We build service robots to order, mostly one at a time, for care homes and research labs. We need a mobile manipulator: a driven base that carries a six-axis arm with a gripper and a wrist camera, to pick up and put away household things.

1. About 60 a year, for dry indoor rooms with hard floors.
2. It lifts 2 kg in the gripper, at full reach and all the way round. It grips things up to 85 mm wide, cans and cups among them.
3. With the gripper pointing down, it picks from the floor 500 mm ahead of its front. It also sets things on a 750 mm table, 200 mm in from the edge.
4. With the arm raised, it turns on the spot in a passage 650 mm wide.
5. It drives at 1 m/s and crosses door strips 5 mm high.
6. It weighs 70 kg at most, so that two people can carry it up a step.
7. It works for two hours on a charge. It charges itself at our 24 V dock, whose two contacts stand 146 mm above the floor and 34 mm apart.
8. An emergency stop takes the power off every drive. The arm must not drop, the computer stays on, and one stuck contact must not defeat the stop.
9. It finds its way among furniture, stops short of stairs, and stops when its front touches something.
10. Our customers' own tools must fit the wrist: six M4 on a 49 mm circle, and a four-pin M8 port with 24 V and CAN. Tool and load together weigh up to 3 kg.
11. The battery comes out without opening anything above it. A joint's drive can be changed with hand tools.

We are machine builders with a small assembly bench. At this volume we cannot have hardened moulds or press tools made, and one fitter builds each robot.

## Design

## What 2 kg at full reach asks

The links are 380 mm (upper arm) and 405 mm (forearm, offset 69 mm). The flange lies 122 mm beyond the wrist axis, and the fingertips 188 mm beyond that. The wrist can therefore stand 380 + √(405² + 69²) = 791 mm from the shoulder, which is 463 mm above the floor. The floor pick needs 699 mm and the table 709 mm.

With the arm level and estimated masses, the shoulder holds 2 × 1.09 + 1 × 0.98 + 1.2 × 0.83 + 0.7 × 0.59 + 2.1 × 0.40 + 1.4 × 0.19 = 5.7 kg m, or 56 N m. At the arm's foot this grows to about 65 N m, which the base must hold without tipping.

## Layouts weighed

| Choice | Taken | Alternative | Why it loses |
|---|---|---|---|
| Drive | two wheels at mid-length, four castors | wheels 150 mm further back | the front corners sweep about 800 mm |
| Suspension | a rocker on each side joins wheel and rear castor | rigid base | a 5 mm strip under the front castors lifts the tyres 2.9 mm |
| Floor plate | steel, 15 mm | aluminium, 15 mm | 9 kg less low down takes about 15 N m from the moment that resists tipping |
| Joint gearing | strain wave, 100:1 | 50:1 | the shoulder motor would need 1.6 N m |
| Gripper | sprung linkage | sliding jaws | flat jaws touch a can on two lines only |
| Tool cables | outside the arm | through the joints | the wrist's 3.8 mm way already holds a 3.4 mm bundle |

## A base that drives softly and stands stiffly

Free rockers would let the base lean under the arm until one met its buffer, 8 mm away. A rod lock on each side, good for 1000 N, therefore closes with the wheel brakes. The estimated load on it is 280 N.

The hub motors give 6 N m each on 82.5 mm radius, 145 N together. Accelerating 65 kg at 1 m/s² takes 65 N plus rolling drag.

Four posts tie floor, chassis top, deck tray and arm plate together. The arm's 65 N m pulls 65 / (2 × 0.15) = 217 N on each of two M8 screws.

## Three joint sizes, each used twice

Each joint is a hollow cartridge with reducer, crossed roller bearing, frameless motor, brake, two encoders and drive board. Motor torque below is the load / (100 × 0.7), taking 70 % efficiency.

| Joint | Holds, N m | Motor needs / gives, N m | Reducer rated / peak, N m |
|---|---|---|---|
| Waist | no gravity; limited to 29 | 0.41 / 0.9 | 60 / 107 |
| Shoulder | 56 | 0.80 / 0.9 | 60 / 107 |
| Elbow | 27 | 0.39 / 0.42 | 30 / 70 |
| Forearm roll | 8 | 0.11 / 0.42 | 30 / 70 |
| Wrist pitch | 8 | 0.11 / 0.15 | 10 / 28 |
| Tool roll | 1 | 0.01 / 0.15 | 10 / 28 |

The waist's limit is the estimated grip of the tyres against yaw. The brakes of the three sizes give 0.65, 0.35 and 0.15 N m and so hold 65, 35 and 15 N m, against loads of 56, 27 and 8. Dropped at full speed, they put 65 / 0.7 = 93, 50 and 21 N m on the reducers, which is under each one's peak. Brakes of 1, 0.5 and 0.3 N m would put 143, 71 and 43 on them, over all three peaks.

The flexspline's screws are the tightest joint that holds by friction alone; a cartridge's radial screws also bear in their countersinks. At the elbow and the forearm roll, six M5 on a 19 mm circle carry 6 × 6.4 kN × 0.15 × 9.5 mm = 55 N m in grade 8.8. Grade 10.9 or higher is needed for the 70 N m peak, and also at waist and shoulder, where eight M5 carry 92 of 107 N m in grade 8.8. The parts list must still name it. The bearings' moment ratings are still to be confirmed with the supplier.

The upper arm is a tube about 67 mm across with a 4 mm wall. 56 N m stresses it to 56 000 / 11 800 = 5 MPa, so casting sets the wall, not strength.

## Fingers that close flat, then wrap

A 500 N lead screw moves its nut 8.6 mm while each finger travels 47.5 mm. The mean grip is 250 × 8.6 / 47.5 = 45 N a finger. With friction of 0.5 on rubber pads that holds 45 N, against 20 N of load.

A spring keeps each knuckle on its stop, so the pads stay parallel. When an object stops the links, the knuckle straightens by up to 30° and the finger wraps round it.

## Making 60 a year without hard tools

| Pieces | Material | Process and what it asks |
|---|---|---|
| Floor plate, chassis top, deck tray | steel S235 | laser cut, tapped, powder coated; flat |
| Battery straps and stop, lidar hanger, camera and fan stands, shell brackets; axle clamps | steel S235 | laser cut, all but the clamps folded; zinc plated |
| Frame, gap and deck posts | free-cutting steel | turned |
| Pivot pins, rotor shafts | steel C45 | turned and ground |
| Rockers, pivot blocks, gripper parts, tool adapter | aluminium 6061 | milled |
| Arm plate, camera bracket, finger links | aluminium 6061 | laser cut, drilled in jigs |
| Foot, hubs, tool flange, buffer posts | aluminium 6061 | turned |
| Door posts, lock and cover blocks | aluminium 6061 | sawn and drilled |
| Joint housings, upper arm, forearm | aluminium A356 | sand cast with cores, then machined; walls of about 4 mm |
| Gear cases, motor cases, rear flanges | aluminium 7075 | turned, seats and pilots true to one another |
| Wire tubes; their guards | stainless 304; acetal | faced tube; turned |
| Side shells, bumper, deck covers | ABS | vacuum formed, routed; 1.5° and 2.5° draft |
| Visor sill, cover tongues | ABS | laser cut from sheet |
| Caps, hatches, visor, dock panel, small fittings | PA12 | powder printed |
| Light lenses | resin | printed |
| Bands, lead liners; finger pads | silicone; NBR | cut from tube; cut from sheet |
| Knuckle springs | stainless 301 | coiled wire |
| Charging contacts | brass | turned, nickel plated |
| Circuit boards | FR4 | etched and soldered |

Reducers, bearings, motors, brakes, encoders, hub motors, castors, rod locks, battery, computer, lidar and cameras are bought.

## Power, stop and cables

The battery holds 25.6 V × 24 Ah = 614 Wh. Two relays in series feed all drives, and each is opened by its own contact of the stop button. The brakes and enable lines of arm and wheels hang on separate rails that no motor can feed back. The computer has its own branch.

The arm's supply and CAN bus run through the hollow joints. The camera and gripper cables are tied outside, with service loops behind the forearm.

## Building and servicing

The floor plate gets castors, posts, rockers, battery straps and wheel driver, then the chassis top and the rod locks. Bumper, side shells, tray and arm plate follow. The arm goes on from the foot outward, then the gripper, the deck covers and the battery.

Four screws free the dock panel, and the battery slides out behind it. A cartridge comes out after its link, its plugs and six radial screws.

## Check against the brief

| Need | Verdict |
|---|---|
| 2 kg at full reach, all round | joint torque for holding not shown, as 56 of 60 N m at the shoulder and 0.39 of 0.42 N m at the elbow's motor leave only about 7 % on estimated masses, so the arm's parts have to be weighed before release; the waist turns 356°, so the base must turn for the last 4°; tipping to be tested, estimated 84 against 55 N m about the rear castors, the worst case; missed in a brake stop at full swing, which puts about 65 / 0.7 = 93 N m on the shoulder instead of 56, so 92 against 84, and can tip it |
| 85 mm objects, cans | met, 95 mm opening; wrapping to be tested |
| Floor and table picks | met, 699 and 709 of 791 mm |
| 650 mm passage | met, the base sweeps 562 mm |
| 1 m/s | met, 1.2 m/s |
| 5 mm strips | to be tested; at a crawl the castors need about 150 N, which is nearly all the grip there is, so it should cross at 0.2 m/s |
| 70 kg | 63 kg budgeted; to be weighed |
| Two hours | to be tested; allows 276 W on average from 90 % of the charge |
| Charging at the dock | contacts met, 146 mm high and 34 mm apart; charging missed, as a 25.6 V pack takes about 29 V to fill and the dock gives 24 V; finding the dock and backing onto it to be tested |
| Emergency stop | power off and computer on met by the circuit, to be tested; one stuck contact met, as the button's other contact still cuts drives, brakes and enable lines; the arm's hold met by the brakes' sums, 65 against 56 N m at the shoulder and 93 of its reducer's 107 in a stop at full speed, to be tested |
| Finding its way | to be tested; posts and cable sleeves hide part of the lidar's view |
| Stairs | to be tested; stairs must be marked on the map, and within 1 m of them the robot must slow to 0.3 m/s, up to which the drop sensors guard (map and slowing aren't in the model yet); above that the front camera must |
| Touch at the front | to be tested for things under 230 mm high; missed for walls and taller things, which meet the deck within 1 mm of the bumper's travel, too soon to press its switching strips; the deck's front corners even overhang the bumper by about 10 mm, so these are left to the lidar |
| Customers' tools, 3 kg | screws and port met; the two 3 mm dowels are pressed into the tool adapter and leave with the gripper, as in the flange they would stand 12 mm out and a tool would need holes for them; 3 kg with its centre about 190 mm from the flange isn't shown to hold, as wrist pitch nears its rated 10 N m and the shoulder bears about 57 of 60; the greatest distance has to be worked out from weighed parts |
| Battery and joint service | met, four screws free the battery's panel below the deck; a cartridge's six radial screws and its plugs need only hex keys and a contact release tool |

These weak spots stay open, and must be mended before release:
- At the ends of the wrist's travel the outer cables bend to about 14 mm radius, three times the gripper cable's 4.5 mm, where moving cables usually ask for 7.5 times or more. They need wider loops or a cable rated for this bend.
- The joints have no hard stops, so only the controller keeps the arm off the deck and the bus from winding up. Stops on the joints have to be worked out.

Next steps, none of them in the model below yet; all hold up its release:
1. Slow the arm as it reaches out, so that a brake stop, which pulls as hard at any speed, is too short to tip the base; the speed has to be worked out and tested.
2. Measure a brake stop on each joint size, as the 70 % efficiency is a guess.
3. Run a switching strip round the deck's front and corners; its input and its lead off the removable cover have to be worked out, as the wheel driver's two sensor plugs have no pin free.
4. Add a step-up charger behind the dock contacts, as 24 V cannot fill the pack; its room and cooling have to be worked out.

design.py (build123d, millimetres) builds the pieces and their assembly, and ends with product, the parts list, where each made piece names the folder of its shop programs. Its other words: bodies: what moves as one, the first standing still; joins: how the copies of a body hold; joints: a tree, each at 0 in the pose drawn; stops: copies that meet at the end of a range; loops: pins that close a linkage; couples: gears, screws, belts and cables; rolls: how it runs on the floor; springs: their two ends; order: each copy with the way it comes from, and how far; show: about six seconds of the product at work; along: threaded on before the wire is fixed; yearly: how many are made in a year; spec: the ratings, loads, sizes and flows of such a product; drives: what moves each axis; tools: tool points with their payload; harnesses: wires and cables with their ends, holds and runs, cut to length; tolerances: datums, sizes and fits that matter, by piece. Part 1 of 5:

FILE: design.py
"""Mobile manipulator: a two-wheel base, an equipment deck, a six-axis arm, a wrist camera and a two-finger gripper."""

import functools
import math
from dataclasses import dataclass, replace

from build123d import *


# ================================================================ axes
WAIST_X, MOUNT_Z = -39, 291  # the arm's mounting face
SHOULDER_RISE, SHOULDER_OFFSET = 172, 86
UPPER_ARM, ELBOW_OFFSET, FOREARM, WRIST = 380, 69, 405, 122
SHOULDER_ANGLE, ELBOW_ANGLE, WRIST_ANGLE = 2, 89, 89

# ================================================================ outside of the base
WALL, SEAM, WALL_FULL = 3, 0.8, 3.2  # formed covers; screw heads stand on the wall at its thickest
SHELL_PLAN = (-238, 220, 208, 86, 105)  # rear, front, half width, rear and front corner radius
SHELL_LOW, SHELL_TOP, SHELL_DRAFT, SHELL_EDGE, SHELL_LIP = 26, 208, 1.5, 9, 20
BULGE_REAR, BULGE_FRONT, BULGE_TOP, BULGE_R, BULGE_Y = -126, 30, 142, 40, 216  # face of the wheel house
BULGE_CORNER = 106  # behind its face it sweeps round the rear corner, and runs out in it
BUMPER_X, BUMPER_TOP, BUMPER_OUT, BUMPER_R, BUMPER_GAP = 116, 104, 9, 22, 4  # the gap round it is its stroke
SKIRT_STEP = (56, 80, 5)  # the skirt's edge rises toward the bumper: from, to, rise
VISOR_LOW, VISOR_HALF, VISOR_HALF_LOW, VISOR_R, VISOR_CAMERA_Z = 118, 170, 146, 18, 155
LENS_CORNERS = [(122, 201, 2.7), (184, 201, 2.7), (184, 183, 2.7), (158, 185, 40), (122, 195, 2.7)]  # x, z
SHELL_SCREWS, LIP_SCREW = [(-120, 34), (104, 47)], (108, 186)  # x, z; x, y
SHELL_END = 96  # the two side shells end here, at the dock panel and under the visor
DECK_PLAN = (-228, 228, 207, 68, 74)
DECK_LOW, DECK_TOP, DECK_NOSE, DECK_DRAFT, DECK_EDGE = 230, 364, 336, 2.5, 12
RAMP_FROM, RAMP_TO = -70, 120  # the deck's shoulder falls toward the nose
CROWN_PLAN, CROWN_TOP, CROWN_SLOPE = (-120, 182, 158, 30, 30), 360, 1
SEAM_LINE = [(-44, 400), (-44, 353), (92, 329), (92, 200)]  # x, z: between the deck's two covers
VENT_X, VENT_PITCH, VENTS, VENT_W, VENT_LOW, VENT_HIGH = -156, 6.5, 38, 3, 309, 349
DECK_SCREWS_X, DECK_SCREW_Z = (-133, 45), 241
STOP_X, STOP_Z, STOP_NOTCH = -34, 255, (44, 277)  # notch: width, top
SPEAKER_X, SPEAKER_Z, SPEAKER_D = 130, 290, 48
WINDOW_Z, WINDOW_W, WINDOW_H = 305, 102, 34
FOOT_HOLE_D, CABLE_SLOT = 95, (-76, 66, 14)  # slot behind the foot: x, y, width

# ================================================================ inside of the base
FLOOR_Z, FLOOR_T, TOP_Z, TOP_T, TRAY_T, ARM_PLATE_T = 70, 15, 200, 5, 5, 12
FLOOR_TOP, TRAY_TOP = FLOOR_Z + FLOOR_T, DECK_LOW + TRAY_T
POSTS = [(WAIST_X + x, y) for x in (-75, 75) for y in (-88, 88)]
POST_D = 20
WHEEL_D, WHEEL_W, TRACK, AXLE_D, AXLE_FLATS = 165, 45, 350, 16, 14
# On each side a rocker joins drive wheel and rear castor, so that the tyres bear near half the weight on any floor.
# A rod lock holds each rocker whenever the wheels' brakes are closed: the arm works from a rigid base on six wheels, and is drawn in for travel.
ROCKER_Y, ROCKER_W, ROCKER_TOP, CLAMP_SCREW_X = 126, 30, 104, 17
PIVOT_X, PIVOT_Z, PIVOT_D, PIVOT_SEAT, PIVOT_SCREW_X = -56, 45, 16, 14, 27
PIVOT_BUSH = (20, 16, 24, 2)  # ISO 2795, flanged: outside, length, flange and its thickness
BUFFER_X, BUFFER, BUFFER_GAP = (6, -142), (20, 10), 8  # the stops over each rocker; diameter, height
LOCK_X, LOCK_LOW, LOCK_HIGH, LOCK_EYE_W, LOCK_ROD_D = -164, 94, 178, 11.8, 8  # the lock's eyes, on the rocker's tail and under the chassis top
LOCK_SCREW, LOCK_BLOCK, LOCK_BLOCK_SCREWS = (8, 12, 6, 11), (20, 25), [(0, -6), (0, 6)]  # ISO 7379: shoulder and its length, thread and its length
FRONT_CASTORS, REAR_CASTOR_X = [(158, -125), (158, 125)], -179
CASTOR_D, CASTOR_TRAIL, CASTOR_STUD = 50, 15, (8, 15)  # stud: thread, length
BATTERY_X, BATTERY, BATTERY_PLAY, FOAM = -39, (220, 140, 96), 1.5, (40, 16, 2)  # play on each side; pads as squeezed
STRAP_X, STRAP_SCREW_Y, STRAP_RISE = (BATTERY_X - 98, BATTERY_X + 98), 86, BATTERY[2] + FOAM[2]
DRIVER_X, DRIVER, DRIVER_SCREWS = 127, (60, 120, 32), [(0, -66), (0, 66)]
LIDAR_X, LIDAR_Z, LIDAR_SCREWS, LIDAR_HANGER_Y = 156, 187, [(0, -20), (0, 20)], 48
VISOR_CAMERA_X, DECK_CAMERA_X, CAMERA = 184, 192, (90, 25, 25)  # back face; length, height, depth
CAMERA_SCREWS = 45  # two M3, as on small depth cameras
# Six drop sensors hang under the floor plate, all outside the castors' swivel circles. They guard at 0.3 m/s, the limit astern; faster, the visor's camera watches the floor.
# Those of the left side: place, heading of the socket, and the hole for the wires.
DROP_SENSORS = {"ahead": ((184, 68), 180, (158, 78)), "astern": ((-206, 62), 0, (-176, 82)), "corner": ((-163, 186), -90, (-122, 162))}
DROP_SCREWS, DROP_WAY_D = [(0, -14), (0, 14)], 12
VISOR_SCREWS = [(193, -70), (193, 70)]
FLOOR_INSET, STRIP, STRIP_END = 12, (15, 14), 24  # switching strips on the floor plate's edge: depth, width; y of their inner ends
BOBBIN, BOBBIN_INSET = (10, 15), 21  # the bumper's rubber mounts: diameter, height
DOCK_X, DOCK_PAD = SHELL_PLAN[0] + 2, (150, 34, 146)  # pad: width, height, z
DOOR_POST, DOOR_POST_X, DOOR_SCREW_Y, DOOR_SCREW_Z = (20, 30), SHELL_PLAN[0] + 20.5, 8, (102, 185)  # bar; its end screws; screws to each side of the seam
COMPUTER_X, COMPUTER, COMPUTER_SCREWS = 112, (96, 130, 56), [(x, y) for x in (-36, 36) for y in (-71, 71)]
ROUTER_AT, ROUTER, ROUTER_SCREWS = (-40, 164), (90, 50, 26), [(-51, 0), (51, 0)]
POWER_BOARD_AT, POWER_BOARD, POWER_BOARD_HOLES = (-172, -14), (84, 176), [(x, y) for x in (-37, 37) for y in (-83, 0, 83)]
RESISTOR_AT, RESISTOR, RESISTOR_SCREWS = (-180, -132), (50, 29, 15), [(-19.85, -10.7), (19.85, 10.7)]
FAN_AT, FAN = (-96, -175, 326), (50, 10)
REAR_WAY, LEFT_WAY, RIGHT_WAY, WAY_D = (-150, 96), (84, 120), (84, -120), 32  # cable holes through top and tray
WAYS = [REAR_WAY, LEFT_WAY, RIGHT_WAY]
SADDLE_AT, SADDLE_SCREW = (-5, 72), (0, 13, 2)  # takes the pull of the outer cables
STANDOFF_H = 8

# ================================================================ outside of the arm
J1_SEAM, J2_SEAM, J3_SEAM, J4_SEAM, J5_SEAM, J6_SEAM = 78, 58, 48, 76, 38, 92  # from each housing's middle
GAP = 0.6  # between links
CAST_WALL, BELLY = 4, 2  # a barrel that stands across the parting swells by BELLY, which is its draft
FOOT_D, FOOT_FLANGE, FOOT_PCD, FOOT_FLOOR, FOOT_WAY_R = 110, 8, 99, 5, 26
CONTROLLER_D, CONTROLLER_PCD = 72, 62
TOOL_PCD = 49
TOOL_RECESS = (40, 7)  # in that face, for the flange's screws and the port's wires
PORT_ANGLE, PORT_RISE, PORT_SOCKET = 210, 6, (8, 4.5, 12, 7)  # the flange's tool port; its socket: thread, length, collar, height


@dataclass(frozen=True)
class Cap:
    """A black cap and the rim that it sits on. The rim sweeps up the saddle toward the other barrel, which draws the cap out into a teardrop."""

    at: tuple  # where the joint's axis meets the rim
    out: tuple  # the way out along that axis
    tip: tuple  # the way to the cap's tip
    slant: float
    ramp: tuple  # the rim's sweep: its knee from the axis, angle and radius; the height at which it levels out, and its radius there
    edge: float  # radius of the housing's edge round the rim
    sunk: float  # the dome's axis under the rim
    dome: tuple  # along that axis from heel to tip: place, radius
    screws: tuple
    lug: tuple = (7, 8)  # in the housing, for each screw: across, deep


CAPS = {
    "waist": Cap((0, 0, -11), (0, 0, 1), (1, 0, 0), 0, (21, 56, 40, 58, 40), 3, 14, ((-40.5, 14), (-28, 32), (0, 42), (24, 42.5), (40, 48), (52, 56)), (-7, 34)),
    "shoulder": Cap((SHOULDER_OFFSET, -13, 0), (0, -1, 0), (-1, 0, 0), 0, (21, 56, 36, 32, 24), 3, 22, ((-42.5, 22), (-29, 37.5), (0, 46.5), (24, 45), (36, 47), (46, 50.5)), (-7, 34)),
    "elbow": Cap((0, -27, 0), (0, -1, 0), (0, 0, 1), 8, (), 2, 16, ((-32.5, 16), (-21, 30), (0, 36.8), (20, 31), (31, 24.5), (40, 16)), (0, 29.5), (6, 8)),
    "forearm": Cap((-2, 0, ELBOW_OFFSET), (-1, 0, 0), (0, 0, -1), 4, (21, 50, 35, 30, 24), 2, 19, ((-32, 19), (-21, 30.5), (0, 37), (20, 36), (34, 39), (44, 42)), (0, 27.5), (7, 4.5)),
    "wrist": Cap((0, -23, 0), (0, -1, 0), (0, 0, -1), 10, (), 0, 14, ((-27.5, 14), (-20, 23), (-8, 29), (4, 31), (16, 29), (28, 22.5), (35.5, 14)), (22, 14)),
}
# The two long links, span by span. Each row guides the section: its point on the inside of the bend,
# the point opposite (both y, z), and its half width. A span passes through its first and last row.
UPPER_ARM_SPANS = [
    [((54, 44), (54, -44), 44), ((60, 44), (94, -44), 44), ((62, 44), (130, -44), 44), ((62, 47), (137, -6), 38), ((62, 58), (137, 58), 38)],
    [((62, 58), (137, 58), 38), ((62, 110), (137, 110), 38), ((52, 270), (119, 270), 34), ((52, 334), (119, 334), 34)],
    [((52, 334), (119, 334), 34), ((52, 343), (119, 390), 34), ((52, 346), (114, 416), 35), ((50, 346), (86, 414), 34), ((44, 346), (44, 414), 34)],
]
FOREARM_SPANS = [
    [((-34, 72), (34, 72), 34), ((-34, 118), (34, 118), 34)],
    [((-34, 118), (34, 118), 34), ((-34, 165), (34, 165), 34), ((12, 215), (58, 215), 24), ((41, 265), (82, 265), 23), ((41, 340), (82, 340), 23)],
    [((41, 340), (82, 340), 23), ((41, 366), (82, 375), 23), ((41, 375), (82, 410), 28), ((41, 376.5), (84, 440), 31), ((40, 376.5), (72, 434), 29), ((34, 376.5), (34, 433.5), 28.5)],
]


# ================================================================ joint cartridges
@dataclass(frozen=True)
class Cartridge:
    """One size of joint. Its z runs back from the output face."""

    size: int
    barrel: float  # housing, outside
    seat: float  # housing's bore, H7
    blend: float  # between the two barrels of a housing
    proud: float  # output face beyond the housing's seam
    radial: tuple  # six screws through the housing: thread, length, z
    bearing: tuple  # crossed roller bearing: outside, height, output ring
    output: tuple  # output screws: thread, length, circle, count
    web: float  # wall of the next link under those screws
    cup: tuple  # flexspline: pitch diameter, length to the circular spline, boss, boss thickness
    cup_screws: tuple  # thread, length, circle, count
    spline: tuple  # circular spline: width, pilot
    long_screws: tuple  # M3 through the reducer: length, circle, count
    motor: tuple  # outside, stack, stator bore, rotor bore, end winding
    ball: tuple  # rotor bearings: name, bore, outside
    seal: float  # shaft seal, outside
    tube: float  # wire tube, outside
    brake: tuple  # spring-applied: diameter, height, height under the standoffs, N m
    encoders: tuple  # outsides of the output's magnet ring and the motor's code disc; radii at which their chips read
    board: tuple  # name, diameter, middle hole, circle of its standoffs, angle of the notch for the brake's leads, angle of the first standoff
    hatch: tuple  # access hole in the next link: diameter, spacing of its cover's screws
    torque: tuple  # rated, peak at the output; the motor's own
    speed: float
    phase: tuple  # current, gauge of the three leads
    grams: tuple  # bearing rings (2), reducer parts (3), stator, rotor, brake and its disc

    @property
    def case_z(self):
        return self.bearing[1] + self.cup[1] + self.spline[0]

    @property
    def stack_z(self):
        return self.case_z + 12 + WASHER_ROOM

    @property
    def flange_z(self):
        return self.stack_z + self.motor[1] + self.motor[4] + 1

    @property
    def spigot_r(self):
        return self.motor[0] / 2 - 0.02

    @property
    def lip_z(self):
        return self.stack_z + self.motor[1] + 2

    @property
    def back_z(self):
        return self.flange_z + 3.5

    @property
    def encoder_z(self):
        return self.back_z + self.brake[1] + 0.5

    @property
    def board_z(self):
        return self.encoder_z + 6.5

    @property
    def ball_z(self):
        return self.case_z + 4.7 + WASHER_ROOM, self.back_z - BALL_W

    @property
    def disc_z(self):
        """From the brake disc's face to the end of its hub."""
        return (self.back_z + 1.1, self.encoder_z) if self is SMALL else (self.back_z + 1.65, self.back_z + 7.65)

    @property
    def lead_r(self):
        return self.motor[0] / 2 - 4


LARGE = Cartridge(size=20, barrel=88, seat=80, blend=19, proud=27, radial=(3, 10, 33), bearing=(70, 16, 50), output=(4, 12, 40, 12), web=7,
                  cup=(50.8, 21.3, 32, 4), cup_screws=(5, 10, 24, 8), spline=(7.5, 54), long_screws=(45, 62, 12), motor=(70, 13, 50, 40, 5),
                  ball=("6802", 15, 24), seal=21, tube=10, brake=(52, 11, 11, 0.65), encoders=(22, 34, 8.2, 14.5), board=("Joint board", 52, 11, 44, -30, 54), hatch=(52, 23),
                  torque=(60, 107, 0.9), speed=180, phase=(10.5, 16), grams=(150, 210, 130, 56, 70, 230, 80, 140, 16))
MIDDLE = Cartridge(size=17, barrel=68, seat=60, blend=19, proud=24, radial=(2.5, 8, 30), bearing=(60, 13, 42), output=(4, 10, 34, 8), web=5.5,
                   cup=(43.2, 21, 27, 3.5), cup_screws=(5, 10, 19, 6), spline=(6.5, 48), long_screws=(40, 54, 12), motor=(50, 14, 35, 26, 4),
                   ball=("6801", 12, 21), seal=18, tube=8, brake=(37, 11, 2, 0.35), encoders=(22, 34, 8.2, 14.5), board=("Joint board", 52, 11, 44, -30, 54), hatch=(44, 20),
                   torque=(30, 70, 0.42), speed=225, phase=(5.7, 18), grams=(85, 120, 75, 30, 42, 125, 46, 55, 12))
SMALL = Cartridge(size=14, barrel=57, seat=50, blend=5, proud=16, radial=(2.5, 8, 21), bearing=(50, 12, 34), output=(3, 10, 27, 6), web=5,
                  cup=(35.6, 12.5, 23, 3), cup_screws=(4, 8, 17, 6), spline=(6, 38), long_screws=(30, 44, 6), motor=(40, 12, 25.5, 17, 3.5),
                  ball=("6800", 10, 19), seal=15, tube=6, brake=(39, 2, 2, 0.15), encoders=(16, 26, 6.7, 10.7), board=("Wrist board", 44, 8, 34, -97, 53), hatch=(37, 17),
                  torque=(10, 28, 0.15), speed=225, phase=(2.8, 20), grams=(55, 72, 45, 14, 28, 78, 28, 11, 4))
CASE_FLANGE, BALL_W, BOARD_T, RATIO = 10, 5, 1.6, 100
ENCODER_HUB, ENCODER_H = 1.8, 4.5
# The rear bearing locates the rotor both ways: the brake's body clamps its outer ring on the flange's lip (seat M7), and the brake's hub
# its inner ring on the shaft's shoulder. The front one slides (H6) against a wave washer.
BALL_GRIP, BALL_SLIP, WASHER_ROOM = 0.01, 0.01, 0.7
RELIEF = (1.6, 2)  # a housing's second bore: under its seat's diameter, beyond the rear flange
CUP_PILOT, TUBE_PLAY = (3, 2.5), 0.02  # the flexspline's pilot: over the wire tube's diameter, height
DOWEL_GRIP, DOWEL_SLIP = -0.02, 0.03  # reamed holes of the dowels that clock each link
OUTPUT_DOWEL, FOOT_DOWEL, TOOL_DOWEL = (3, 8), (5, 12), (3, 16)
LEAD_HOLE, LINER_WALL = 7, 0.75  # in the rear flange
HORN_H = 9  # of a cable bush

# ================================================================ tool; y, z from the flange
BRACKET_T, ADAPTER_T, WRIST_CAMERA_X, NECK_HOLE_X = 8, 8, 77, 38
BODY_TOP, BODY_LOW, BODY_X, BODY_Y = -BRACKET_T - ADAPTER_T, -92, 24, 28  # half sizes in x and y
TAB_SCREW_X, TAB_SCREW_Z, TAB_DROP = 7, -21, 10
LABEL_FIELD = (24, 62, 4, 0.5)  # sunk in the gripper's front: width, height, corner radius, depth
BODY_SCREWS = [(y, z) for y in (-21, 21) for z in (-34, -48)]
GRIP_MOTOR, GRIP_MOTOR_Z, GRIP_SOCKET_Z = (28, 34), -55, -49  # across, long
CRANK_PIVOT, LINK_PIVOT, LINK = (23, -66), (10, -81), (44, -71)  # LINK: from these pivots to the finger's
CRANK_END, LINK_END = [(p[0] + LINK[0], p[1] + LINK[1]) for p in (CRANK_PIVOT, LINK_PIVOT)]
# A spring holds each knuckle on its crank's heel, and the pads close in parallel. Where an object stops the links, the knuckle straightens and the finger wraps round it.
KNUCKLE_PIVOT, KNUCKLE_SWING, KNUCKLE_WEB = (60, -85), 30, (7, 30)  # web: from, to, along the knuckle
SPRING_WIRE, SPRING_R, SPRING_PITCH, SPRING_LEG, SPRING_PRELOAD, SPRING_SLOT = 1, 3.5, 1.1, 13, 30, (7.5, 5.5)  # slot in the crank: width, floor from the pivot
NUT_PIN, NUT_PIN_D, NUT_TRAVEL, LEAD = (9, -70.4), 3, 8.6, 2
CRANK_W, KNUCKLE_W, TIP_W, LINK_T, BAR_W, PIN_D = 14, 32, 20, 8, 11, 4
OPENING, PAD_T, TIP_Z, TIP_SCREW_Z = 95, 1.5, -188, -163

# ================================================================ frames of the links
SHOULDER = Location((WAIST_X, 0, MOUNT_Z + SHOULDER_RISE))
UPPER = SHOULDER * Location((SHOULDER_OFFSET, 0, 0), (0, SHOULDER_ANGLE, 0))
ELBOW = UPPER * Location((0, 0, UPPER_ARM), (0, ELBOW_ANGLE - 90, 0))
FORE = ELBOW * Location((0, 0, ELBOW_OFFSET), (0, 90, 0))
HAND = FORE * Location((0, 0, FOREARM), (0, WRIST_ANGLE - 180, 0))
TOOL = HAND * Location((0, 0, -WRIST))
X, Y, Z = Vector(1, 0, 0), Vector(0, 1, 0), Vector(0, 0, 1)
# Each cartridge in its housing.
SEATS = {
    1: Plane((0, 0, -J1_SEAM - LARGE.proud), X, Z),
    2: Plane((SHOULDER_OFFSET, J2_SEAM + LARGE.proud, 0), -X, -Y),
    3: Plane((0, J3_SEAM + MIDDLE.proud, 0), Z, -Y),
    4: Plane((J4_SEAM + MIDDLE.proud, 0, ELBOW_OFFSET), -Z, -X),
    5: Plane((0, J5_SEAM + SMALL.proud, 0), -Z, -Y),
    6: Plane((0, 0, -J6_SEAM - SMALL.proud), X, Z),
}
# The output faces in the two long links.
OUTPUTS = {
    2: Plane((0, J2_SEAM + LARGE.proud, 0), -X, -Y),
    3: Plane((0, J3_SEAM + MIDDLE.proud, UPPER_ARM), -X, -Y),
    4: Plane((0, 0, J4_SEAM + MIDDLE.proud), X, -Z),
    5: Plane((0, J5_SEAM + SMALL.proud, FOREARM), -X, -Y),
}

# ================================================================ features
BASE = (Align.CENTER, Align.CENTER, Align.MIN)
PITCH = {2: 0.4, 2.5: 0.45, 3: 0.5, 4: 0.7, 5: 0.8, 6: 1, 8: 1.25}
CLEAR = {2: 2.4, 2.5: 2.9, 3: 3.4, 4: 4.5, 5: 5.5, 6: 6.6, 8: 9}


@dataclass
class Drilling:
    """A drilled hole; depth is that of the full diameter."""

    at: Vector
    along: Vector
    d: float
    depth: float
    thread: float = 0
    thread_depth: float = 0
    sink: float = 0
    reamed: bool = False
    fine_pitch: float = 0


def tapped(spots, along, thread, depth):
    return [Drilling(Vector(p), along, thread - PITCH[thread], depth + 3 * PITCH[thread], thread, depth) for p in spots]


def cleared(spots, along, thread, depth, sunk=False):
    return [Drilling(Vector(p), along, CLEAR[thread], depth, sink=2.24 * thread * sunk) for p in spots]


def reamed(spots, along, d, depth):
    return [Drilling(Vector(p), along, d, depth, reamed=True) for p in spots]


def drills(holes):
    """What the drills, taps and countersinks take away."""
    cutters = []
    for h in holes:
        r, mouth = h.d / 2, (h.thread or h.d) / 2
        side = [(h.sink / 2 + 2, -2), (r, h.sink / 2 - r)] if h.sink else [(mouth, -0.5)]
        side += [(mouth, h.thread_depth), (r, h.thread_depth)] if h.thread else []
        section = [(0, side[0][1]), *side, (r, h.depth), (0, h.depth + 0.6 * r)]
        cutter = Solid.revolve(Face(Wire.make_polygon([(a, 0, b) for a, b in section])), 360, Axis.Z)
        cutters.append(cutter.moved(Plane(h.at, z_dir=h.along).location))
    return cutters


def slope(angle):
    return math.tan(math.radians(angle))


def circle(d, count, z=0, start=0):
    """Points of a bolt circle."""
    return [Vector(d / 2, 0, z).rotate(Axis.Z, start + 360 * k / count) for k in range(count)]


def spokes(d, z, plane=Plane.XY):
    """Six radial screws on diameter d: each one's place and its way inward."""
    return [(plane.from_local_coords(p), (plane.from_local_coords((0, 0, z)) - plane.from_local_coords(p)).normalized()) for p in circle(d, 6, z, 30)]


def level(spots, z, origin=(0, 0)):
    return [Vector(origin[0] + x, origin[1] + y, z) for x, y in spots]


def rod(d, start, end):
    """A cylinder between two points."""
    way = Vector(end) - Vector(start)
    return Solid.make_cylinder(d / 2, way.length, Plane(start, z_dir=way))


def drum(d, z0, z1, plane=Plane.XY):
    """A cylinder along a plane's z."""
    return Solid.make_cylinder(d / 2, z1 - z0, Plane(plane.from_local_coords((0, 0, z0)), -plane.x_dir, plane.z_dir))


def slab(x0, x1, y0, y1, z0, z1):
    return Solid.make_box(abs(x1 - x0), abs(y1 - y0), abs(z1 - z0), Plane((min(x0, x1), min(y0, y1), min(z0, z1))))


def polygon(points, plane=Plane.XY):
    """A face through corners (x, y) or (x, y, radius)."""
    face = Face(Wire.make_polygon([p[:2] for p in points]))
    for p in points:
        if len(p) > 2:
            face = face.fillet_2d(p[2], [face.vertices().sort_by_distance((*p[:2], 0))[0]])
    return (face if face.normal_at().Z > 0 else -face).moved(plane.location)


def outline(plan, z, inset=0):
    """The plan of one of the base's bodies at height z."""
    rear, front, half, rear_r, front_r = plan[0] + inset, *(v - inset for v in plan[1:])
    return polygon([(rear, -half, rear_r), (front, -half, front_r), (front, half, front_r), (rear, half, rear_r)], Plane.XY.offset(z))


def chamfered(section):
    """A turned section (r, z) with each corner (r, z, chamfer) broken."""
    out = []
    for k, p in enumerate(section):
        for q in (section[k - 1], section[(k + 1) % len(section)]) if len(p) > 2 else ():
            share = p[2] / math.dist(p[:2], q[:2])
            out.append((p[0] + (q[0] - p[0]) * share, p[1] + (q[1] - p[1]) * share))
        out += [p] * (len(p) == 2)
    return out


def turned(section, holes=()):
    with BuildPart() as piece:
        revolve(polygon(chamfered(section), Plane.XZ), Axis.Z)
        if holes:
            add(drills(holes), mode=Mode.SUBTRACT)
    return piece.part


def ring_section(bore, outside, z0, z1, edge=0.3):
    return [(r / 2, z, edge)[: 2 + bool(edge)] for r, z in ((bore, z0), (outside, z0), (outside, z1), (bore, z1))]


def plate(face, thickness, holes=()):
    with BuildPart() as piece:
        extrude(face, thickness)
        if holes:
            add(drills(holes), mode=Mode.SUBTRACT)
    return piece.part


@dataclass
class Strip:
    """A bent steel strip: its middle line (x, z), width along y, and holes."""

    line: list
    width: float
    holes: list
    thickness: float = 2
    radius: float = 2


def bent(strip):
    with BuildPart() as piece:
        with BuildSketch(Plane.XZ):
            with BuildLine():
                FilletPolyline(*strip.line, radius=strip.radius + strip.thickness / 2)
            trace(line_width=strip.thickness)
        extrude(amount=strip.width / 2, both=True)
        add(drills(strip.holes), mode=Mode.SUBTRACT)
    return piece.part


# ================================================================ standard parts
HEADS = {"ISO4762": {2: 3.8, 2.5: 4.5, 3: 5.5, 4: 7, 5: 8.5, 6: 10, 8: 13}, "ISO7380": {2.5: 4.7, 3: 5.7, 4: 7.6}}


def make_screw(standard, d, length):
    r = d / 2
    if standard == "ISO10642":
        top, head = 0, [(r, -0.62 * d), (1.12 * d, 0)]
    elif standard == "ISO7380":
        top, wide = 0.55 * d, HEADS[standard][d] / 2
        head = [(r, 0), (wide, 0), (wide, 0.15 * top), (0.9 * wide, 0.4 * top), (0.42 * wide, top)]
    else:
        top, wide = d, HEADS[standard][d] / 2
        head = [(r, 0), (wide, 0), (wide, top, 0.1 * d)]
    with BuildPart() as screw:
        add(turned([(0, -length), (r, -length, 0.12 * d), *head, (0, top)]))
        with BuildSketch(Plane.XY.offset(top)):
            RegularPolygon((0.4 if standard == "ISO4762" else 0.31) * d, 6, major_radius=False)
        extrude(amount=-0.4 * d, mode=Mode.SUBTRACT)
    return screw.part


def make_standoff(thread, length, stud):
    with BuildPart() as standoff:
        with BuildSketch():
            RegularPolygon(thread / 2 + 1.25, 6, major_radius=False)
        extrude(amount=length)
        add(drum(thread, -stud, 0))
        add(drum(thread, length - 5.5, length), mode=Mode.SUBTRACT)
    return standoff.part


CLINCH_HOLE = 5.4


def make_clinch_nut():
    return turned([(2, -0.9), (CLINCH_HOLE / 2, -0.9), (CLINCH_HOLE / 2, 0), (3.95, 0), (3.95, 2), (2, 2)])


def make_pin(d, length):
    return turned([(0, 0), (d / 2, 0, d / 10), (d / 2, length, d / 10), (0, length)])


def make_ball_race(c, outer):
    _, bore, outside = c.ball
    return turned(ring_section(bore + 3.1, outside, 0, BALL_W) if outer else ring_section(bore, bore + 2.9, 0, BALL_W))


# ================================================================ cartridges: bought parts
def output_spots(c, z):
    return circle(c.output[2], c.output[3], z, 180 / c.output[3])


def output_dowel(c, z):
    return Vector(c.output[2] / 2, 0, z)


def dowel_pair(d, z=0):
    """Two dowels on a bolt circle, so placed that the pieces fit one way only."""
    return circle(d, 3, z, 30)[:2]


def long_screw_spots(c, z):
    return circle(c.long_screws[1], c.long_screws[2], z, 15 if c.long_screws[2] == 12 else 0)


def output_ring_holes(c):
    return tapped(output_spots(c, 0), Z, c.output[0], 6.5) + tapped(circle(*c.cup_screws[2:], c.bearing[1]), -Z, c.cup_screws[0], 7.5)


def make_output_ring(c):
    """Inner ring of the sealed crossed roller bearing; its ground spigot centres the flexspline with 0.01 of play."""
    bore, pilot, r, top = (c.tube + TUBE_PLAY) / 2, (c.tube + CUP_PILOT[0] - 0.01) / 2, c.bearing[2] / 2, c.bearing[1]
    section = [(bore, 0, 0.3), (r, 0, 0.3), (r, top, 0.3), (pilot, top), (pilot, top + CUP_PILOT[1], 0.3), (bore, top + CUP_PILOT[1], 0.3)]
    return turned(section, output_ring_holes(c) + reamed([output_dowel(c, 0)], Z, OUTPUT_DOWEL[0] + DOWEL_GRIP, OUTPUT_DOWEL[1] / 2))


def make_output_race(c):
    """Its outer ring, with the rollers and the lip seal."""
    outside, height, ring = c.bearing
    bore, pilot = ring / 2 + 0.05, c.spline[1] / 2 - 0.01
    section = [(bore, 5), (outside / 2 - 0.02, 5, 0.4), (outside / 2 - 0.02, height), (pilot, height), (pilot, height + 1, 0.2), (pilot - 0.8, height + 1), (pilot - 0.8, height - 0.5), (bore, height - 0.5)]
    return turned(section, cleared(long_screw_spots(c, 5), Z, 3, height))


def make_flexspline(c):
    pitch, length, boss, thick = c.cup
    r, low, top, bore = pitch / 2 - 0.15, c.bearing[1], c.case_z - 0.3, (c.tube + CUP_PILOT[0]) / 2
    section = [(bore, low, 0.3), (boss / 2, low), (boss / 2, low + 0.6), (r, low + 0.6, 1.5), (r, top), (r - 0.7, top), (r - 0.7, low + 1.3, 1.2), (boss / 2, low + 1.3), (boss / 2, low + thick), (bore, low + thick)]
    return turned(section, cleared(circle(*c.cup_screws[2:], low), Z, c.cup_screws[0], thick))


def make_circular_spline(c):
    r, outside, pilot, low, top = c.cup[0] / 2 + 0.05, c.bearing[0] / 2 - 0.02, c.spline[1] / 2 - 0.01, c.case_z - c.spline[0], c.case_z
    section = [(r, low - 1.2), (pilot, low - 1.2, 0.2), (pilot, low), (outside, low, 0.3), (outside, top, 0.3), (pilot, top), (pilot, top + 1.2, 0.2), (r, top + 1.2)]
    return turned(section, cleared(long_screw_spots(c, low), Z, 3, c.spline[0]))


def make_wave_generator(c):
    """The cam with its thin ball bearing; its bore is 0.02 tight on the rotor shaft."""
    bore, r, low, top = (c.ball[1] - 1.02) / 2, c.cup[0] / 2 - 0.95, c.case_z - c.spline[0], c.case_z - 0.5
    groove = [(r - 1.2, top), (r - 1.2, top - 1.5), (r - 3.8, top - 1.5), (r - 3.8, top)]
    return turned([(bore, low), (r, low, 0.3), (r, top), *groove, (bore + 3, top), (bore + 3, c.case_z + 1), (bore, c.case_z + 1, 0.3)])


def make_stator(c):
    outside, stack, bore, _, winding = c.motor
    with BuildPart() as stator:
        add(turned(ring_section(bore + 2.6, outside - 4, c.stack_z - winding, c.stack_z + stack + winding, 1)))
        with Locations((0, 0, c.stack_z - winding)), PolarLocations((outside + bore) / 4, 12, 15):  # between the coils
            Box(12, 0.8, stack + 2 * winding, align=BASE, mode=Mode.SUBTRACT)
        add(turned(ring_section(bore, outside - 0.05, c.stack_z, c.stack_z + stack, 0.5)))
    return stator.part


def make_rotor(c):
    _, stack, gap, bore, _ = c.motor
    with BuildPart() as rotor:
        add(turned(ring_section(bore, gap - 1, c.stack_z - 1, c.stack_z + stack + 1)))
        with Locations((0, 0, c.stack_z - 1)), PolarLocations(gap / 2, 14):  # between the magnets
            Box(4, 0.6, stack + 2, align=BASE, mode=Mode.SUBTRACT)
    return rotor.part


def make_shaft_seal(c):
    return turned(ring_section(c.ball[1], c.seal, c.case_z + 1.6, c.case_z + 4.5))


def make_wave_washer(c):
    """Three waves, drawn 0.2 into the bearing that they preload."""
    t, swing, low = 0.2, WASHER_ROOM / 2, c.ball_z[0] - WASHER_ROOM
    rims = [Edge.make_spline([p + Z * swing * (1 + math.cos(k * math.pi / 4)) for k, p in enumerate(circle(d, 24, low))], periodic=True) for d in (c.ball[2] - 2.6, c.ball[2] - 0.3)]
    with BuildPart() as washer:
        add(Solid.extrude(Face.make_surface_from_curves(*rims), Z * t))
    return washer.part


def standoff_spots(c, z):
    return [Vector(c.board[3] / 2, 0, z).rotate(Axis.Z, angle) for angle in (c.board[5], 180, -c.board[5])]


def brake_screw_spots(c, z):
    """The large brake has screws of its own; the others are held by the board's standoffs."""
    return circle(c.board[3], 3, z) if c is LARGE else standoff_spots(c, z)


def brake_threads(c):
    return tapped(standoff_spots(c, c.back_z + c.brake[1]), -Z, 2.5, 6) if c is LARGE else []


def make_brake(c):
    """Coil, springs and armature round the disc. The wrist's is a spring-loaded catch that a solenoid draws out of a star wheel."""
    r, low, top = c.brake[0] / 2, c.back_z, c.back_z + c.brake[1]
    with BuildPart() as brake:
        if c is SMALL:
            add(turned([(8, low), (r, low), (r, top), (STAR_R + 0.5, top), (STAR_R + 0.5, low + 0.8), (8, low + 0.8)]))
            add(slab(11.5, r, -8, 8, low, top), mode=Mode.SUBTRACT)
            add(slab(STAR_R + 0.5, 22, -5, 5, low, low + 6).rotate(Axis.Z, c.board[4]))
        else:
            room = disc_r(c) + 0.5
            add(turned([(9.5, low), (r, low), (r, top, 0.5), (9.5, top), (9.5, low + 4), (room, low + 4), (room, low + 1.5), (9.5, low + 1.5)]))
        if c is MIDDLE:
            with BuildSketch(Plane.XY.offset(low)):
                with PolarLocations(c.board[3] / 2 - 0.75, 3, c.board[5], 360 - 2 * c.board[5], endpoint=True):
                    SlotOverall(8, 6.5)
            extrude(amount=c.brake[2])
        add(drills(cleared(brake_screw_spots(c, low), Z, 2.5, c.brake[2]) + brake_threads(c)), mode=Mode.SUBTRACT)
    return brake.part


STAR_R = 13


def disc_r(c):
    return 19.5 if c is LARGE else 16.5


def make_brake_disc(c):
    """Its hub is 0.02 tight on the rotor shaft, and is pressed home on the rear bearing's inner ring.

    The wrist's star wheel slips on that hub at the brake's torque, which spares the reducer when the catch drops at speed.
    """
    bore, nose, (low, top) = (c.ball[1] - 1.02) / 2, c.ball[1] / 2 + 1.2, c.disc_z
    r, thick, hub = (STAR_R, 1.2, 7) if c is SMALL else (disc_r(c), 2.2, 9)
    with BuildPart() as disc:
        add(turned([(bore, c.back_z), (nose, c.back_z), (nose, low), (r, low), (r, low + thick), (hub, low + thick), (hub, top), (bore, top)]))
        if c is SMALL:
            with Locations((0, 0, low)), PolarLocations(STAR_R, 6):
                Cylinder(4, thick, align=BASE, mode=Mode.SUBTRACT)
    return disc.part


def make_motor_encoder(c):
    """Optical code disc on a hub that stops on the brake disc's. It has no magnet, so the output's ring is read undisturbed."""
    bore, low, z, inner, r = (c.ball[1] - 0.96) / 2, c.disc_z[1], c.encoder_z, c.encoders[0] / 2 + 0.5, c.encoders[1] / 2
    hub = [(bore, low), (bore + 1.5, low), (bore + 1.5, z)] if low < z else [(bore, z)]
    return turned([*hub, (r, z), (r, z + ENCODER_H), (inner, z + ENCODER_H), (inner, z + ENCODER_HUB), (bore, z + ENCODER_HUB)])


def make_output_encoder(c):
    """Tells which turn the motor is in; the motor's disc gives the angle within it."""
    return turned(ring_section(c.tube + 0.04, c.encoders[0], c.encoder_z + ENCODER_HUB + 0.4, c.encoder_z + ENCODER_H, 0))


# ================================================================ cartridges: made parts
def radial_threads(c, d, z, depth):
    return [hole for at, way in spokes(d, z) for hole in tapped([at], way, c.radial[0], depth)]


def gear_case_drawing(c):
    bore, seat, low, top = c.spline[1] / 2, c.seat / 2 - 0.02, c.bearing[1], c.case_z - c.spline[0]
    nose = [(c.bearing[0] / 2, low, 0.3), (c.bearing[0] / 2, c.proud), (seat, c.proud, 0.3)] if c.seat > c.bearing[0] else [(seat, low, 0.3)]
    holes = cleared(long_screw_spots(c, top), -Z, 3, top - low + 0.5) + radial_threads(c, c.seat, c.radial[2], 7.5)
    return [(bore, low, 0.3), *nose, (seat, top, 0.3), (bore, top, 0.3)], holes


def flange_screw_spots(c, z):
    return circle(c.motor[0] + 3.5, 4, z, 45)


def motor_case_drawing(c):
    z, seat, stator, ball, web = c.case_z, c.seat / 2 - 0.1, c.motor[0] / 2, (c.ball[2] + BALL_SLIP) / 2, c.case_z + 6
    boss, floor = c.ball_z[0] + BALL_W, c.ball_z[0] - WASHER_ROOM
    section = [(c.seal / 2, z + 1.6, 0.3), (c.spline[1] / 2, z + 1.6), (c.spline[1] / 2, z, 0.3), (seat, z, 0.3), (seat, z + CASE_FLANGE, 0.3),
               (stator + 3.6, z + CASE_FLANGE), (stator + 3.6, c.flange_z), (stator, c.flange_z, 0.3), (stator, c.stack_z), (stator - 1.2, c.stack_z), (stator - 1.2, boss),
               (stator - 1.2, web), (ball + 2, web), (ball + 2, boss), (ball, boss, 0.3), (ball, floor), (c.seal / 2, floor)]
    return section, tapped(long_screw_spots(c, z), Z, 3, 7 if c is LARGE else 6) + tapped(flange_screw_spots(c, c.flange_z), -Z, 2, 5.5)


def rear_flange_drawing(c):
    z, stator, ball, seat = c.flange_z, c.motor[0] / 2, (c.ball[2] - BALL_GRIP) / 2, c.ball_z[1]
    section = [(ball, c.back_z, 0.3), (ball, seat), (ball - 1.5, seat), (ball - 1.5, c.lip_z), (ball + 2, c.lip_z), (ball + 2, z - 0.6), (c.spigot_r, z - 0.6, 0.2),
               (c.spigot_r, z), (stator + 3.8, z), (stator + 3.8, c.back_z, 0.3)]
    holes = cleared(flange_screw_spots(c, c.back_z), -Z, 2, 4) + tapped(brake_screw_spots(c, c.back_z), -Z, 2.5, 5)
    return section, holes + [Drilling(Vector(c.lead_r, 0, c.back_z), -Z, LEAD_HOLE, 5)]


LINER = (LEAD_HOLE - 0.05, 4)  # outside, length


def make_lead_liner():
    """Keeps the motor's leads off the edges of their hole."""
    return turned(ring_section(LINER[0] - 2 * LINER_WALL, LINER[0], -LINER[1], 0, 0))


def cable_bush(c):
    """The wire tube's rounded mouth, in the wall of the next link, with a horn that the bus is tied to."""
    bore, r, tip = c.tube / 2 - 0.6, c.tube / 2 + 0.9, -c.web - HORN_H
    with BuildPart() as bush:
        add(turned([(bore, -0.2, 0.3), (r, -0.2, 0.3), (r, -c.web), (r + 1, -c.web), (r + 1, -c.web - 1, 0.3), (bore, -c.web - 1, 1)]))
        horn = [(bore + 0.2, -c.web - 0.1), (bore + 3, -c.web - 0.1), (bore + 3, tip + 5), (bore + 2.2, tip + 4.5), (bore + 2.2, tip + 1.5), (bore + 3, tip + 1), (bore + 3, tip), (bore + 0.2, tip, 1.2)]
        extrude(polygon(horn, Plane.YZ), 2, both=True)
    return bush.part


def tube_guard_drawing(c):
    """Stands still in the board's hole and reaches into the turning wire tube, so that no wire meets its rim."""
    bore, spigot, neck, z, top = c.tube / 2 - 1.1, c.tube / 2 - 0.62, c.board[2] / 2 - 0.1, c.board_z, c.board_z + BOARD_T + 1.5
    return [(bore, z - 4), (spigot, z - 4, 0.2), (spigot, z - 0.8), (neck + 0.8, z - 0.8), (neck + 0.8, z), (neck, z), (neck, top, 0.3), (bore + 1, top), (bore, top - 0.6)]


def rotor_shaft_drawing(c):
    bore, journal, rotor = c.tube / 2 + 0.5, c.ball[1] / 2, c.motor[3] / 2 - 0.02
    end, low, top, (front, rear) = journal - 0.5, c.case_z - c.spline[0], c.encoder_z + ENCODER_HUB, c.ball_z
    return [(bore, low), (end, low, 0.3), (end, c.case_z + 1), (journal, c.case_z + 1, 0.2), (journal, front + BALL_W), (journal + 1.2, front + BALL_W),
            (journal + 1.2, c.stack_z - 1.8), (rotor + 1, c.stack_z - 1.8), (rotor + 1, c.stack_z - 1), (rotor, c.stack_z - 1), (rotor, c.lip_z - 1, 0.3),
            (journal + 1.2, c.lip_z - 1), (journal + 1.2, rear), (journal, rear), (journal, c.back_z - 0.2, 0.15), (end, c.back_z - 0.2), (end, top, 0.3), (bore, top)], []


def wire_tube_drawing(c):
    """Both rims are countersunk."""
    bore, outside, length = c.tube / 2 - 0.5, c.tube / 2, c.encoder_z + 5.2
    return [(bore, 0.15), (bore + 0.25, 0), (outside, 0), (outside, length), (bore + 0.25, length), (bore, length - 0.15)]


def drive_board(c):
    _, d, hole, _, notch, _ = c.board
    with BuildPart() as board:
        with BuildSketch():
            Circle(d / 2)
            Circle(hole / 2, mode=Mode.SUBTRACT)
            with Locations(circle(d, 1, 0, notch)):
                Circle(2.5, mode=Mode.SUBTRACT)
            with Locations(standoff_spots(c, 0)):
                Circle(1.35, mode=Mode.SUBTRACT)
        extrude(amount=BOARD_T)
    return board.part


def make_gear_case_20():
    return turned(*gear_case_drawing(LARGE))


def make_gear_case_17():
    return turned(*gear_case_drawing(MIDDLE))


def make_gear_case_14():
    return turned(*gear_case_drawing(SMALL))


def make_motor_case_20():
    return turned(*motor_case_drawing(LARGE))


def make_motor_case_17():
    return turned(*motor_case_drawing(MIDDLE))


def make_motor_case_14():
    return turned(*motor_case_drawing(SMALL))


def make_rear_flange_20():
    return turned(*rear_flange_drawing(LARGE))


def make_rear_flange_17():
    return turned(*rear_flange_drawing(MIDDLE))


def make_rear_flange_14():
    return turned(*rear_flange_drawing(SMALL))


def make_rotor_shaft_20():
    return turned(*rotor_shaft_drawing(LARGE))


def make_rotor_shaft_17():
    return turned(*rotor_shaft_drawing(MIDDLE))


def make_rotor_shaft_14():
    return turned(*rotor_shaft_drawing(SMALL))


def make_wire_tube_20():
    return turned(wire_tube_drawing(LARGE))


def make_wire_tube_17():
    return turned(wire_tube_drawing(MIDDLE))


def make_wire_tube_14():
    return turned(wire_tube_drawing(SMALL))


def make_cable_bush_20():
    return cable_bush(LARGE)


def make_cable_bush_17():
    return cable_bush(MIDDLE)


def make_cable_bush_14():
    return cable_bush(SMALL)


def make_tube_guard_20():
    return turned(tube_guard_drawing(LARGE))


def make_tube_guard_17():
    return turned(tube_guard_drawing(MIDDLE))


def make_tube_guard_14():
    return turned(tube_guard_drawing(SMALL))


MOTOR_PADS = ((16, 16, 16), 4, (20, 0), 90)  # holes for soldered wires: gauges, pitch, middle, heading
WIRE_HOLES = {16: 1.7, 20: 1.1, 22: 0.9, 26: 0.65, 28: 0.65}
# The bus's lying Nano-Fit sockets: middle, heading, pins in a row. Each has 14 mm of free board before its mouth.
BUS_IN, BUS_OUT, WRIST_SOCKET = ((-10.4, 12.5), 0, 5), ((-10.4, -12.5), 0, 5), ((-10.7, 8.6), 32, 3)
SOCKET_PITCH, SOCKET_PEG_X, SOCKET_PEG_D = 2.5, 3.7, 1.7


def peg_holes(at, turn, pins):
    return [Location(at, turn) * Pos(SOCKET_PEG_X, side * SOCKET_PITCH * (pins - 1) / 2) * drum(SOCKET_PEG_D, -1, BOARD_T + 1) for side in (-1, 1)]


def wire_holes(gauges, pitch, at, turn):
    return [Location(at, turn) * Pos(pitch * (k - (len(gauges) - 1) / 2), 0) * drum(WIRE_HOLES[gauge], -1, BOARD_T + 1) for k, gauge in enumerate(gauges)]


def make_joint_board():
    with BuildPart() as board:
        add(drive_board(LARGE))
        add(peg_holes(*BUS_IN) + peg_holes(*BUS_OUT) + wire_holes(*MOTOR_PADS), mode=Mode.SUBTRACT)
    return board.part


def make_wrist_board():
    with BuildPart() as board:
        add(drive_board(SMALL))
        add(peg_holes(*WRIST_SOCKET), mode=Mode.SUBTRACT)
    return board.part


# ================================================================ foot, hubs and tool flange
WAIST_HUB_SCREW_Z, FOREARM_HUB_SCREW_Z, FOREARM_HUB_END = 19, -6, -11  # from the output face
FOOT_H = SHOULDER_RISE - J1_SEAM - GAP
FOOT_OUTPUT_Z = SHOULDER_RISE - J1_SEAM - LARGE.proud


def radial_seats(c, z, plane=Plane.XY):
    """Countersunk holes whose heads lie just under the barrel's skin."""
    return [hole for at, way in spokes(c.barrel - 0.5, z, plane) for hole in cleared([at], way, c.radial[0], 5, sunk=True)]


def foot_drawing():
    r, seat, shoulder = LARGE.barrel / 2, LARGE.seat / 2, FOOT_OUTPUT_Z - LARGE.web
    section = [(FOOT_WAY_R, 0, 1), (FOOT_D / 2, 0, 0.5), (FOOT_D / 2, FOOT_FLANGE, 0.5), (r, FOOT_FLANGE), (r, FOOT_H, 0.5), (seat, FOOT_H, 0.5),
               (seat, shoulder), (seat - 1, shoulder), (seat - 1, FOOT_FLOOR), (FOOT_WAY_R, FOOT_FLOOR, 1)]
    holes = cleared(circle(FOOT_PCD, 6), Z, 5, FOOT_FLANGE + 0.5) + radial_seats(LARGE, FOOT_OUTPUT_Z + WAIST_HUB_SCREW_Z)
    holes += reamed(dowel_pair(FOOT_PCD), Z, FOOT_DOWEL[0] + DOWEL_SLIP, FOOT_FLANGE + 1)
    return section, holes + tapped(circle(CONTROLLER_PCD, 3, 0, 60), Z, 3, FOOT_FLOOR + 1)


def dowel_seat(c, depth, plane=Plane.XY):
    """Takes the dowel that stands in a joint's output ring."""
    return reamed([plane.from_local_coords(output_dowel(c, 0))], -plane.z_dir, OUTPUT_DOWEL[0] + DOWEL_SLIP, depth + 1)


def waist_hub_drawing():
    c = LARGE
    r, top = c.seat / 2 - 0.02, c.proud - 1
    section = [(c.tube / 2 + 1, -c.web, 0.3), (r, -c.web, 0.5), (r, top, 0.3), (c.bearing[0] / 2 + 0.5, top, 0.5), (c.bearing[0] / 2 + 0.5, 1.5),
               (c.bearing[2] / 2 + 0.02, 1.5, 0.3), (c.bearing[2] / 2 + 0.02, 0), (c.tube / 2 + 1, 0)]
    return section, cleared(output_spots(c, -c.web), Z, c.output[0], c.web + 0.5) + radial_threads(c, c.seat, WAIST_HUB_SCREW_Z, 5.5) + dowel_seat(c, c.web)


def forearm_hub_drawing():
    c = MIDDLE
    r = c.seat / 2 - 0.02
    section = [(c.tube / 2 + 1, -c.web, 0.3), (22, -c.web), (22, FOREARM_HUB_END, 0.3), (r, FOREARM_HUB_END, 0.5), (r, 1.5, 0.3), (c.bearing[2] / 2 + 0.02, 1.5, 0.3), (c.bearing[2] / 2 + 0.02, 0), (c.tube / 2 + 1, 0)]
    return section, cleared(output_spots(c, 0), -Z, c.output[0], c.web + 0.5) + radial_threads(c, c.seat, FOREARM_HUB_SCREW_Z, 5.2) + dowel_seat(c, c.web)


TOOL_FACE = J6_SEAM + SMALL.proud - WRIST  # from the output face

TOOL_SCREW_Z = TOOL_FACE + TOOL_RECESS[1] + 0.2
PORT = Plane(circle(SMALL.barrel, 1, TOOL_FACE + PORT_RISE, PORT_ANGLE)[0], Z, X.rotate(Axis.Z, PORT_ANGLE))


def tool_flange_drawing():
    c = SMALL
    r, top = c.barrel / 2, c.proud - GAP
    recess, floor = TOOL_RECESS[0] / 2, TOOL_SCREW_Z - 0.2
    section = [(recess, TOOL_FACE, 0.5), (r, TOOL_FACE, 0.5), (r, top, 0.3), (c.seat / 2 + 0.5, top, 0.5), (c.seat / 2 + 0.5, 1.5), (c.bearing[2] / 2 + 0.02, 1.5, 0.3), (c.bearing[2] / 2 + 0.02, 0),
               (5, 0), (5, floor, 1), (recess, floor)]
    holes = cleared(output_spots(c, TOOL_SCREW_Z), Z, 3, 7.5, sunk=True) + tapped(circle(TOOL_PCD, 6, TOOL_FACE), Z, 4, 9.5)
    d, length = PORT_SOCKET[:2]
    holes.append(Drilling(PORT.origin, -PORT.z_dir, d - 1, 8.9, d, length + 1.5, fine_pitch=1))
    return section, holes + dowel_seat(c, -floor) + reamed(dowel_pair(TOOL_PCD, TOOL_FACE), Z, TOOL_DOWEL[0] + DOWEL_SLIP, 5)


def make_port_socket():
    """Panel socket for an M8 plug of four pins, IEC 61076-2-104."""
    d, length, collar, height = PORT_SOCKET
    with BuildPart() as port:
        add(turned([(0, -length), (d / 2, -length, 0.5), (d / 2, 0), (collar / 2, 0), (collar / 2, 2.5, 0.4), (5, 2.5), (5, height, 0.4), (4, height), (4, 1), (2.6, 1), (2.6, height - 0.5), (0, height - 0.5)]))
        with Locations([(side * x, y, height - 0.5) for x, y in ((1.7, -0.5), (1.08, 1.45)) for side in (-1, 1)]):
            Hole(0.5, 5)
    return port.part


def make_foot():
    return turned(*foot_drawing())


def make_waist_hub():
    return turned(*waist_hub_drawing())


def make_forearm_hub():
    return turned(*forearm_hub_drawing())


def make_tool_flange():
    return turned(*tool_flange_drawing())


def make_controller_board():
    with BuildPart() as board:
        with BuildSketch():
            Circle(CONTROLLER_D / 2)
            with Locations((CONTROLLER_D / 2, 0)):  # supply and network come up here
                Circle(12, mode=Mode.SUBTRACT)
            with Locations(circle(CONTROLLER_PCD, 3, 0, 60)):
                Circle(1.6, mode=Mode.SUBTRACT)
        extrude(amount=BOARD_T)
    return board.part


# Rubber bands over the screws: bore, width.
BAND_T, BAND_STRETCH = 1, 0.8
ELBOW_BAND, FOREARM_BAND, WRIST_BAND = (MIDDLE.barrel, 6), (MIDDLE.barrel, 25), (SMALL.barrel, 5.5)


def band(bore, width):
    return turned(ring_section(bore - BAND_STRETCH, bore + 2 * BAND_T, -width / 2, width / 2, 0))


def make_elbow_band():
    return band(*ELBOW_BAND)


def make_forearm_band():
    return band(*FOREARM_BAND)


def make_wrist_band():
    return band(*WRIST_BAND)


# ================================================================ housings
def rim_plane(cap):
    """The flat part of the face that a cap sits on: z out of the housing, x toward the cap's tip."""
    out, tip, slant = Vector(CAPS[cap].out), Vector(CAPS[cap].tip), math.radians(CAPS[cap].slant)
    return Plane(CAPS[cap].at, tip * math.cos(slant) + out * math.sin(slant), out * math.cos(slant) - tip * math.sin(slant))


def rim_side(cap):
    """All that lies over a rim, seen from the side in the rim's own frame."""
    if not CAPS[cap].ramp:
        return polygon([(-70, 0), (70, 0), (70, 200), (-70, 200)], Plane.XZ)
    knee, angle, radius, height, brow = CAPS[cap].ramp
    return polygon([(-70, 0), (knee, 0, radius), (knee + height / slope(angle), height, brow), (100, height), (100, 200), (-70, 200)], Plane.XZ)


def over_rim(cap):
    return Solid.extrude(rim_side(cap).moved(Pos(0, -70)), Y * 140)


def cap_screw_spots(cap):
    x, y = CAPS[cap].screws
    return [(x, -y), (x, y)]


def rim_holes(cap):
    rim = rim_plane(cap)
    return tapped([rim.from_local_coords(p) for p in cap_screw_spots(cap)], -rim.z_dir, 2, 5)


def rim_lugs(cap):
    d, deep = CAPS[cap].lug
    return [rod(d, h.at - h.along * 3, h.at + h.along * deep) for h in rim_holes(cap)]


def bellied(d, seam, plane):
    """A barrel along the plane's z, d across at the seam and fullest in the middle."""
    far, end = 1.5 * seam, d / 2 + BELLY * (1 - 1.5**2)
    with BuildPart() as barrel:
        with BuildSketch(Plane.XZ):
            with BuildLine():
                ThreePointArc((end, -far), (d / 2 + BELLY, 0), (end, far))
                Polyline((end, far), (0, far), (0, -far), (end, -far))
            make_face()
        revolve(axis=Axis.Z)
    return barrel.part.moved(plane.location)


HOUSINGS = {"shoulder": (LARGE, (1, 2), ("waist", "shoulder")), "elbow": (MIDDLE, (3, 4), ("elbow", "forearm")), "wrist": (SMALL, (5, 6), ("wrist",))}
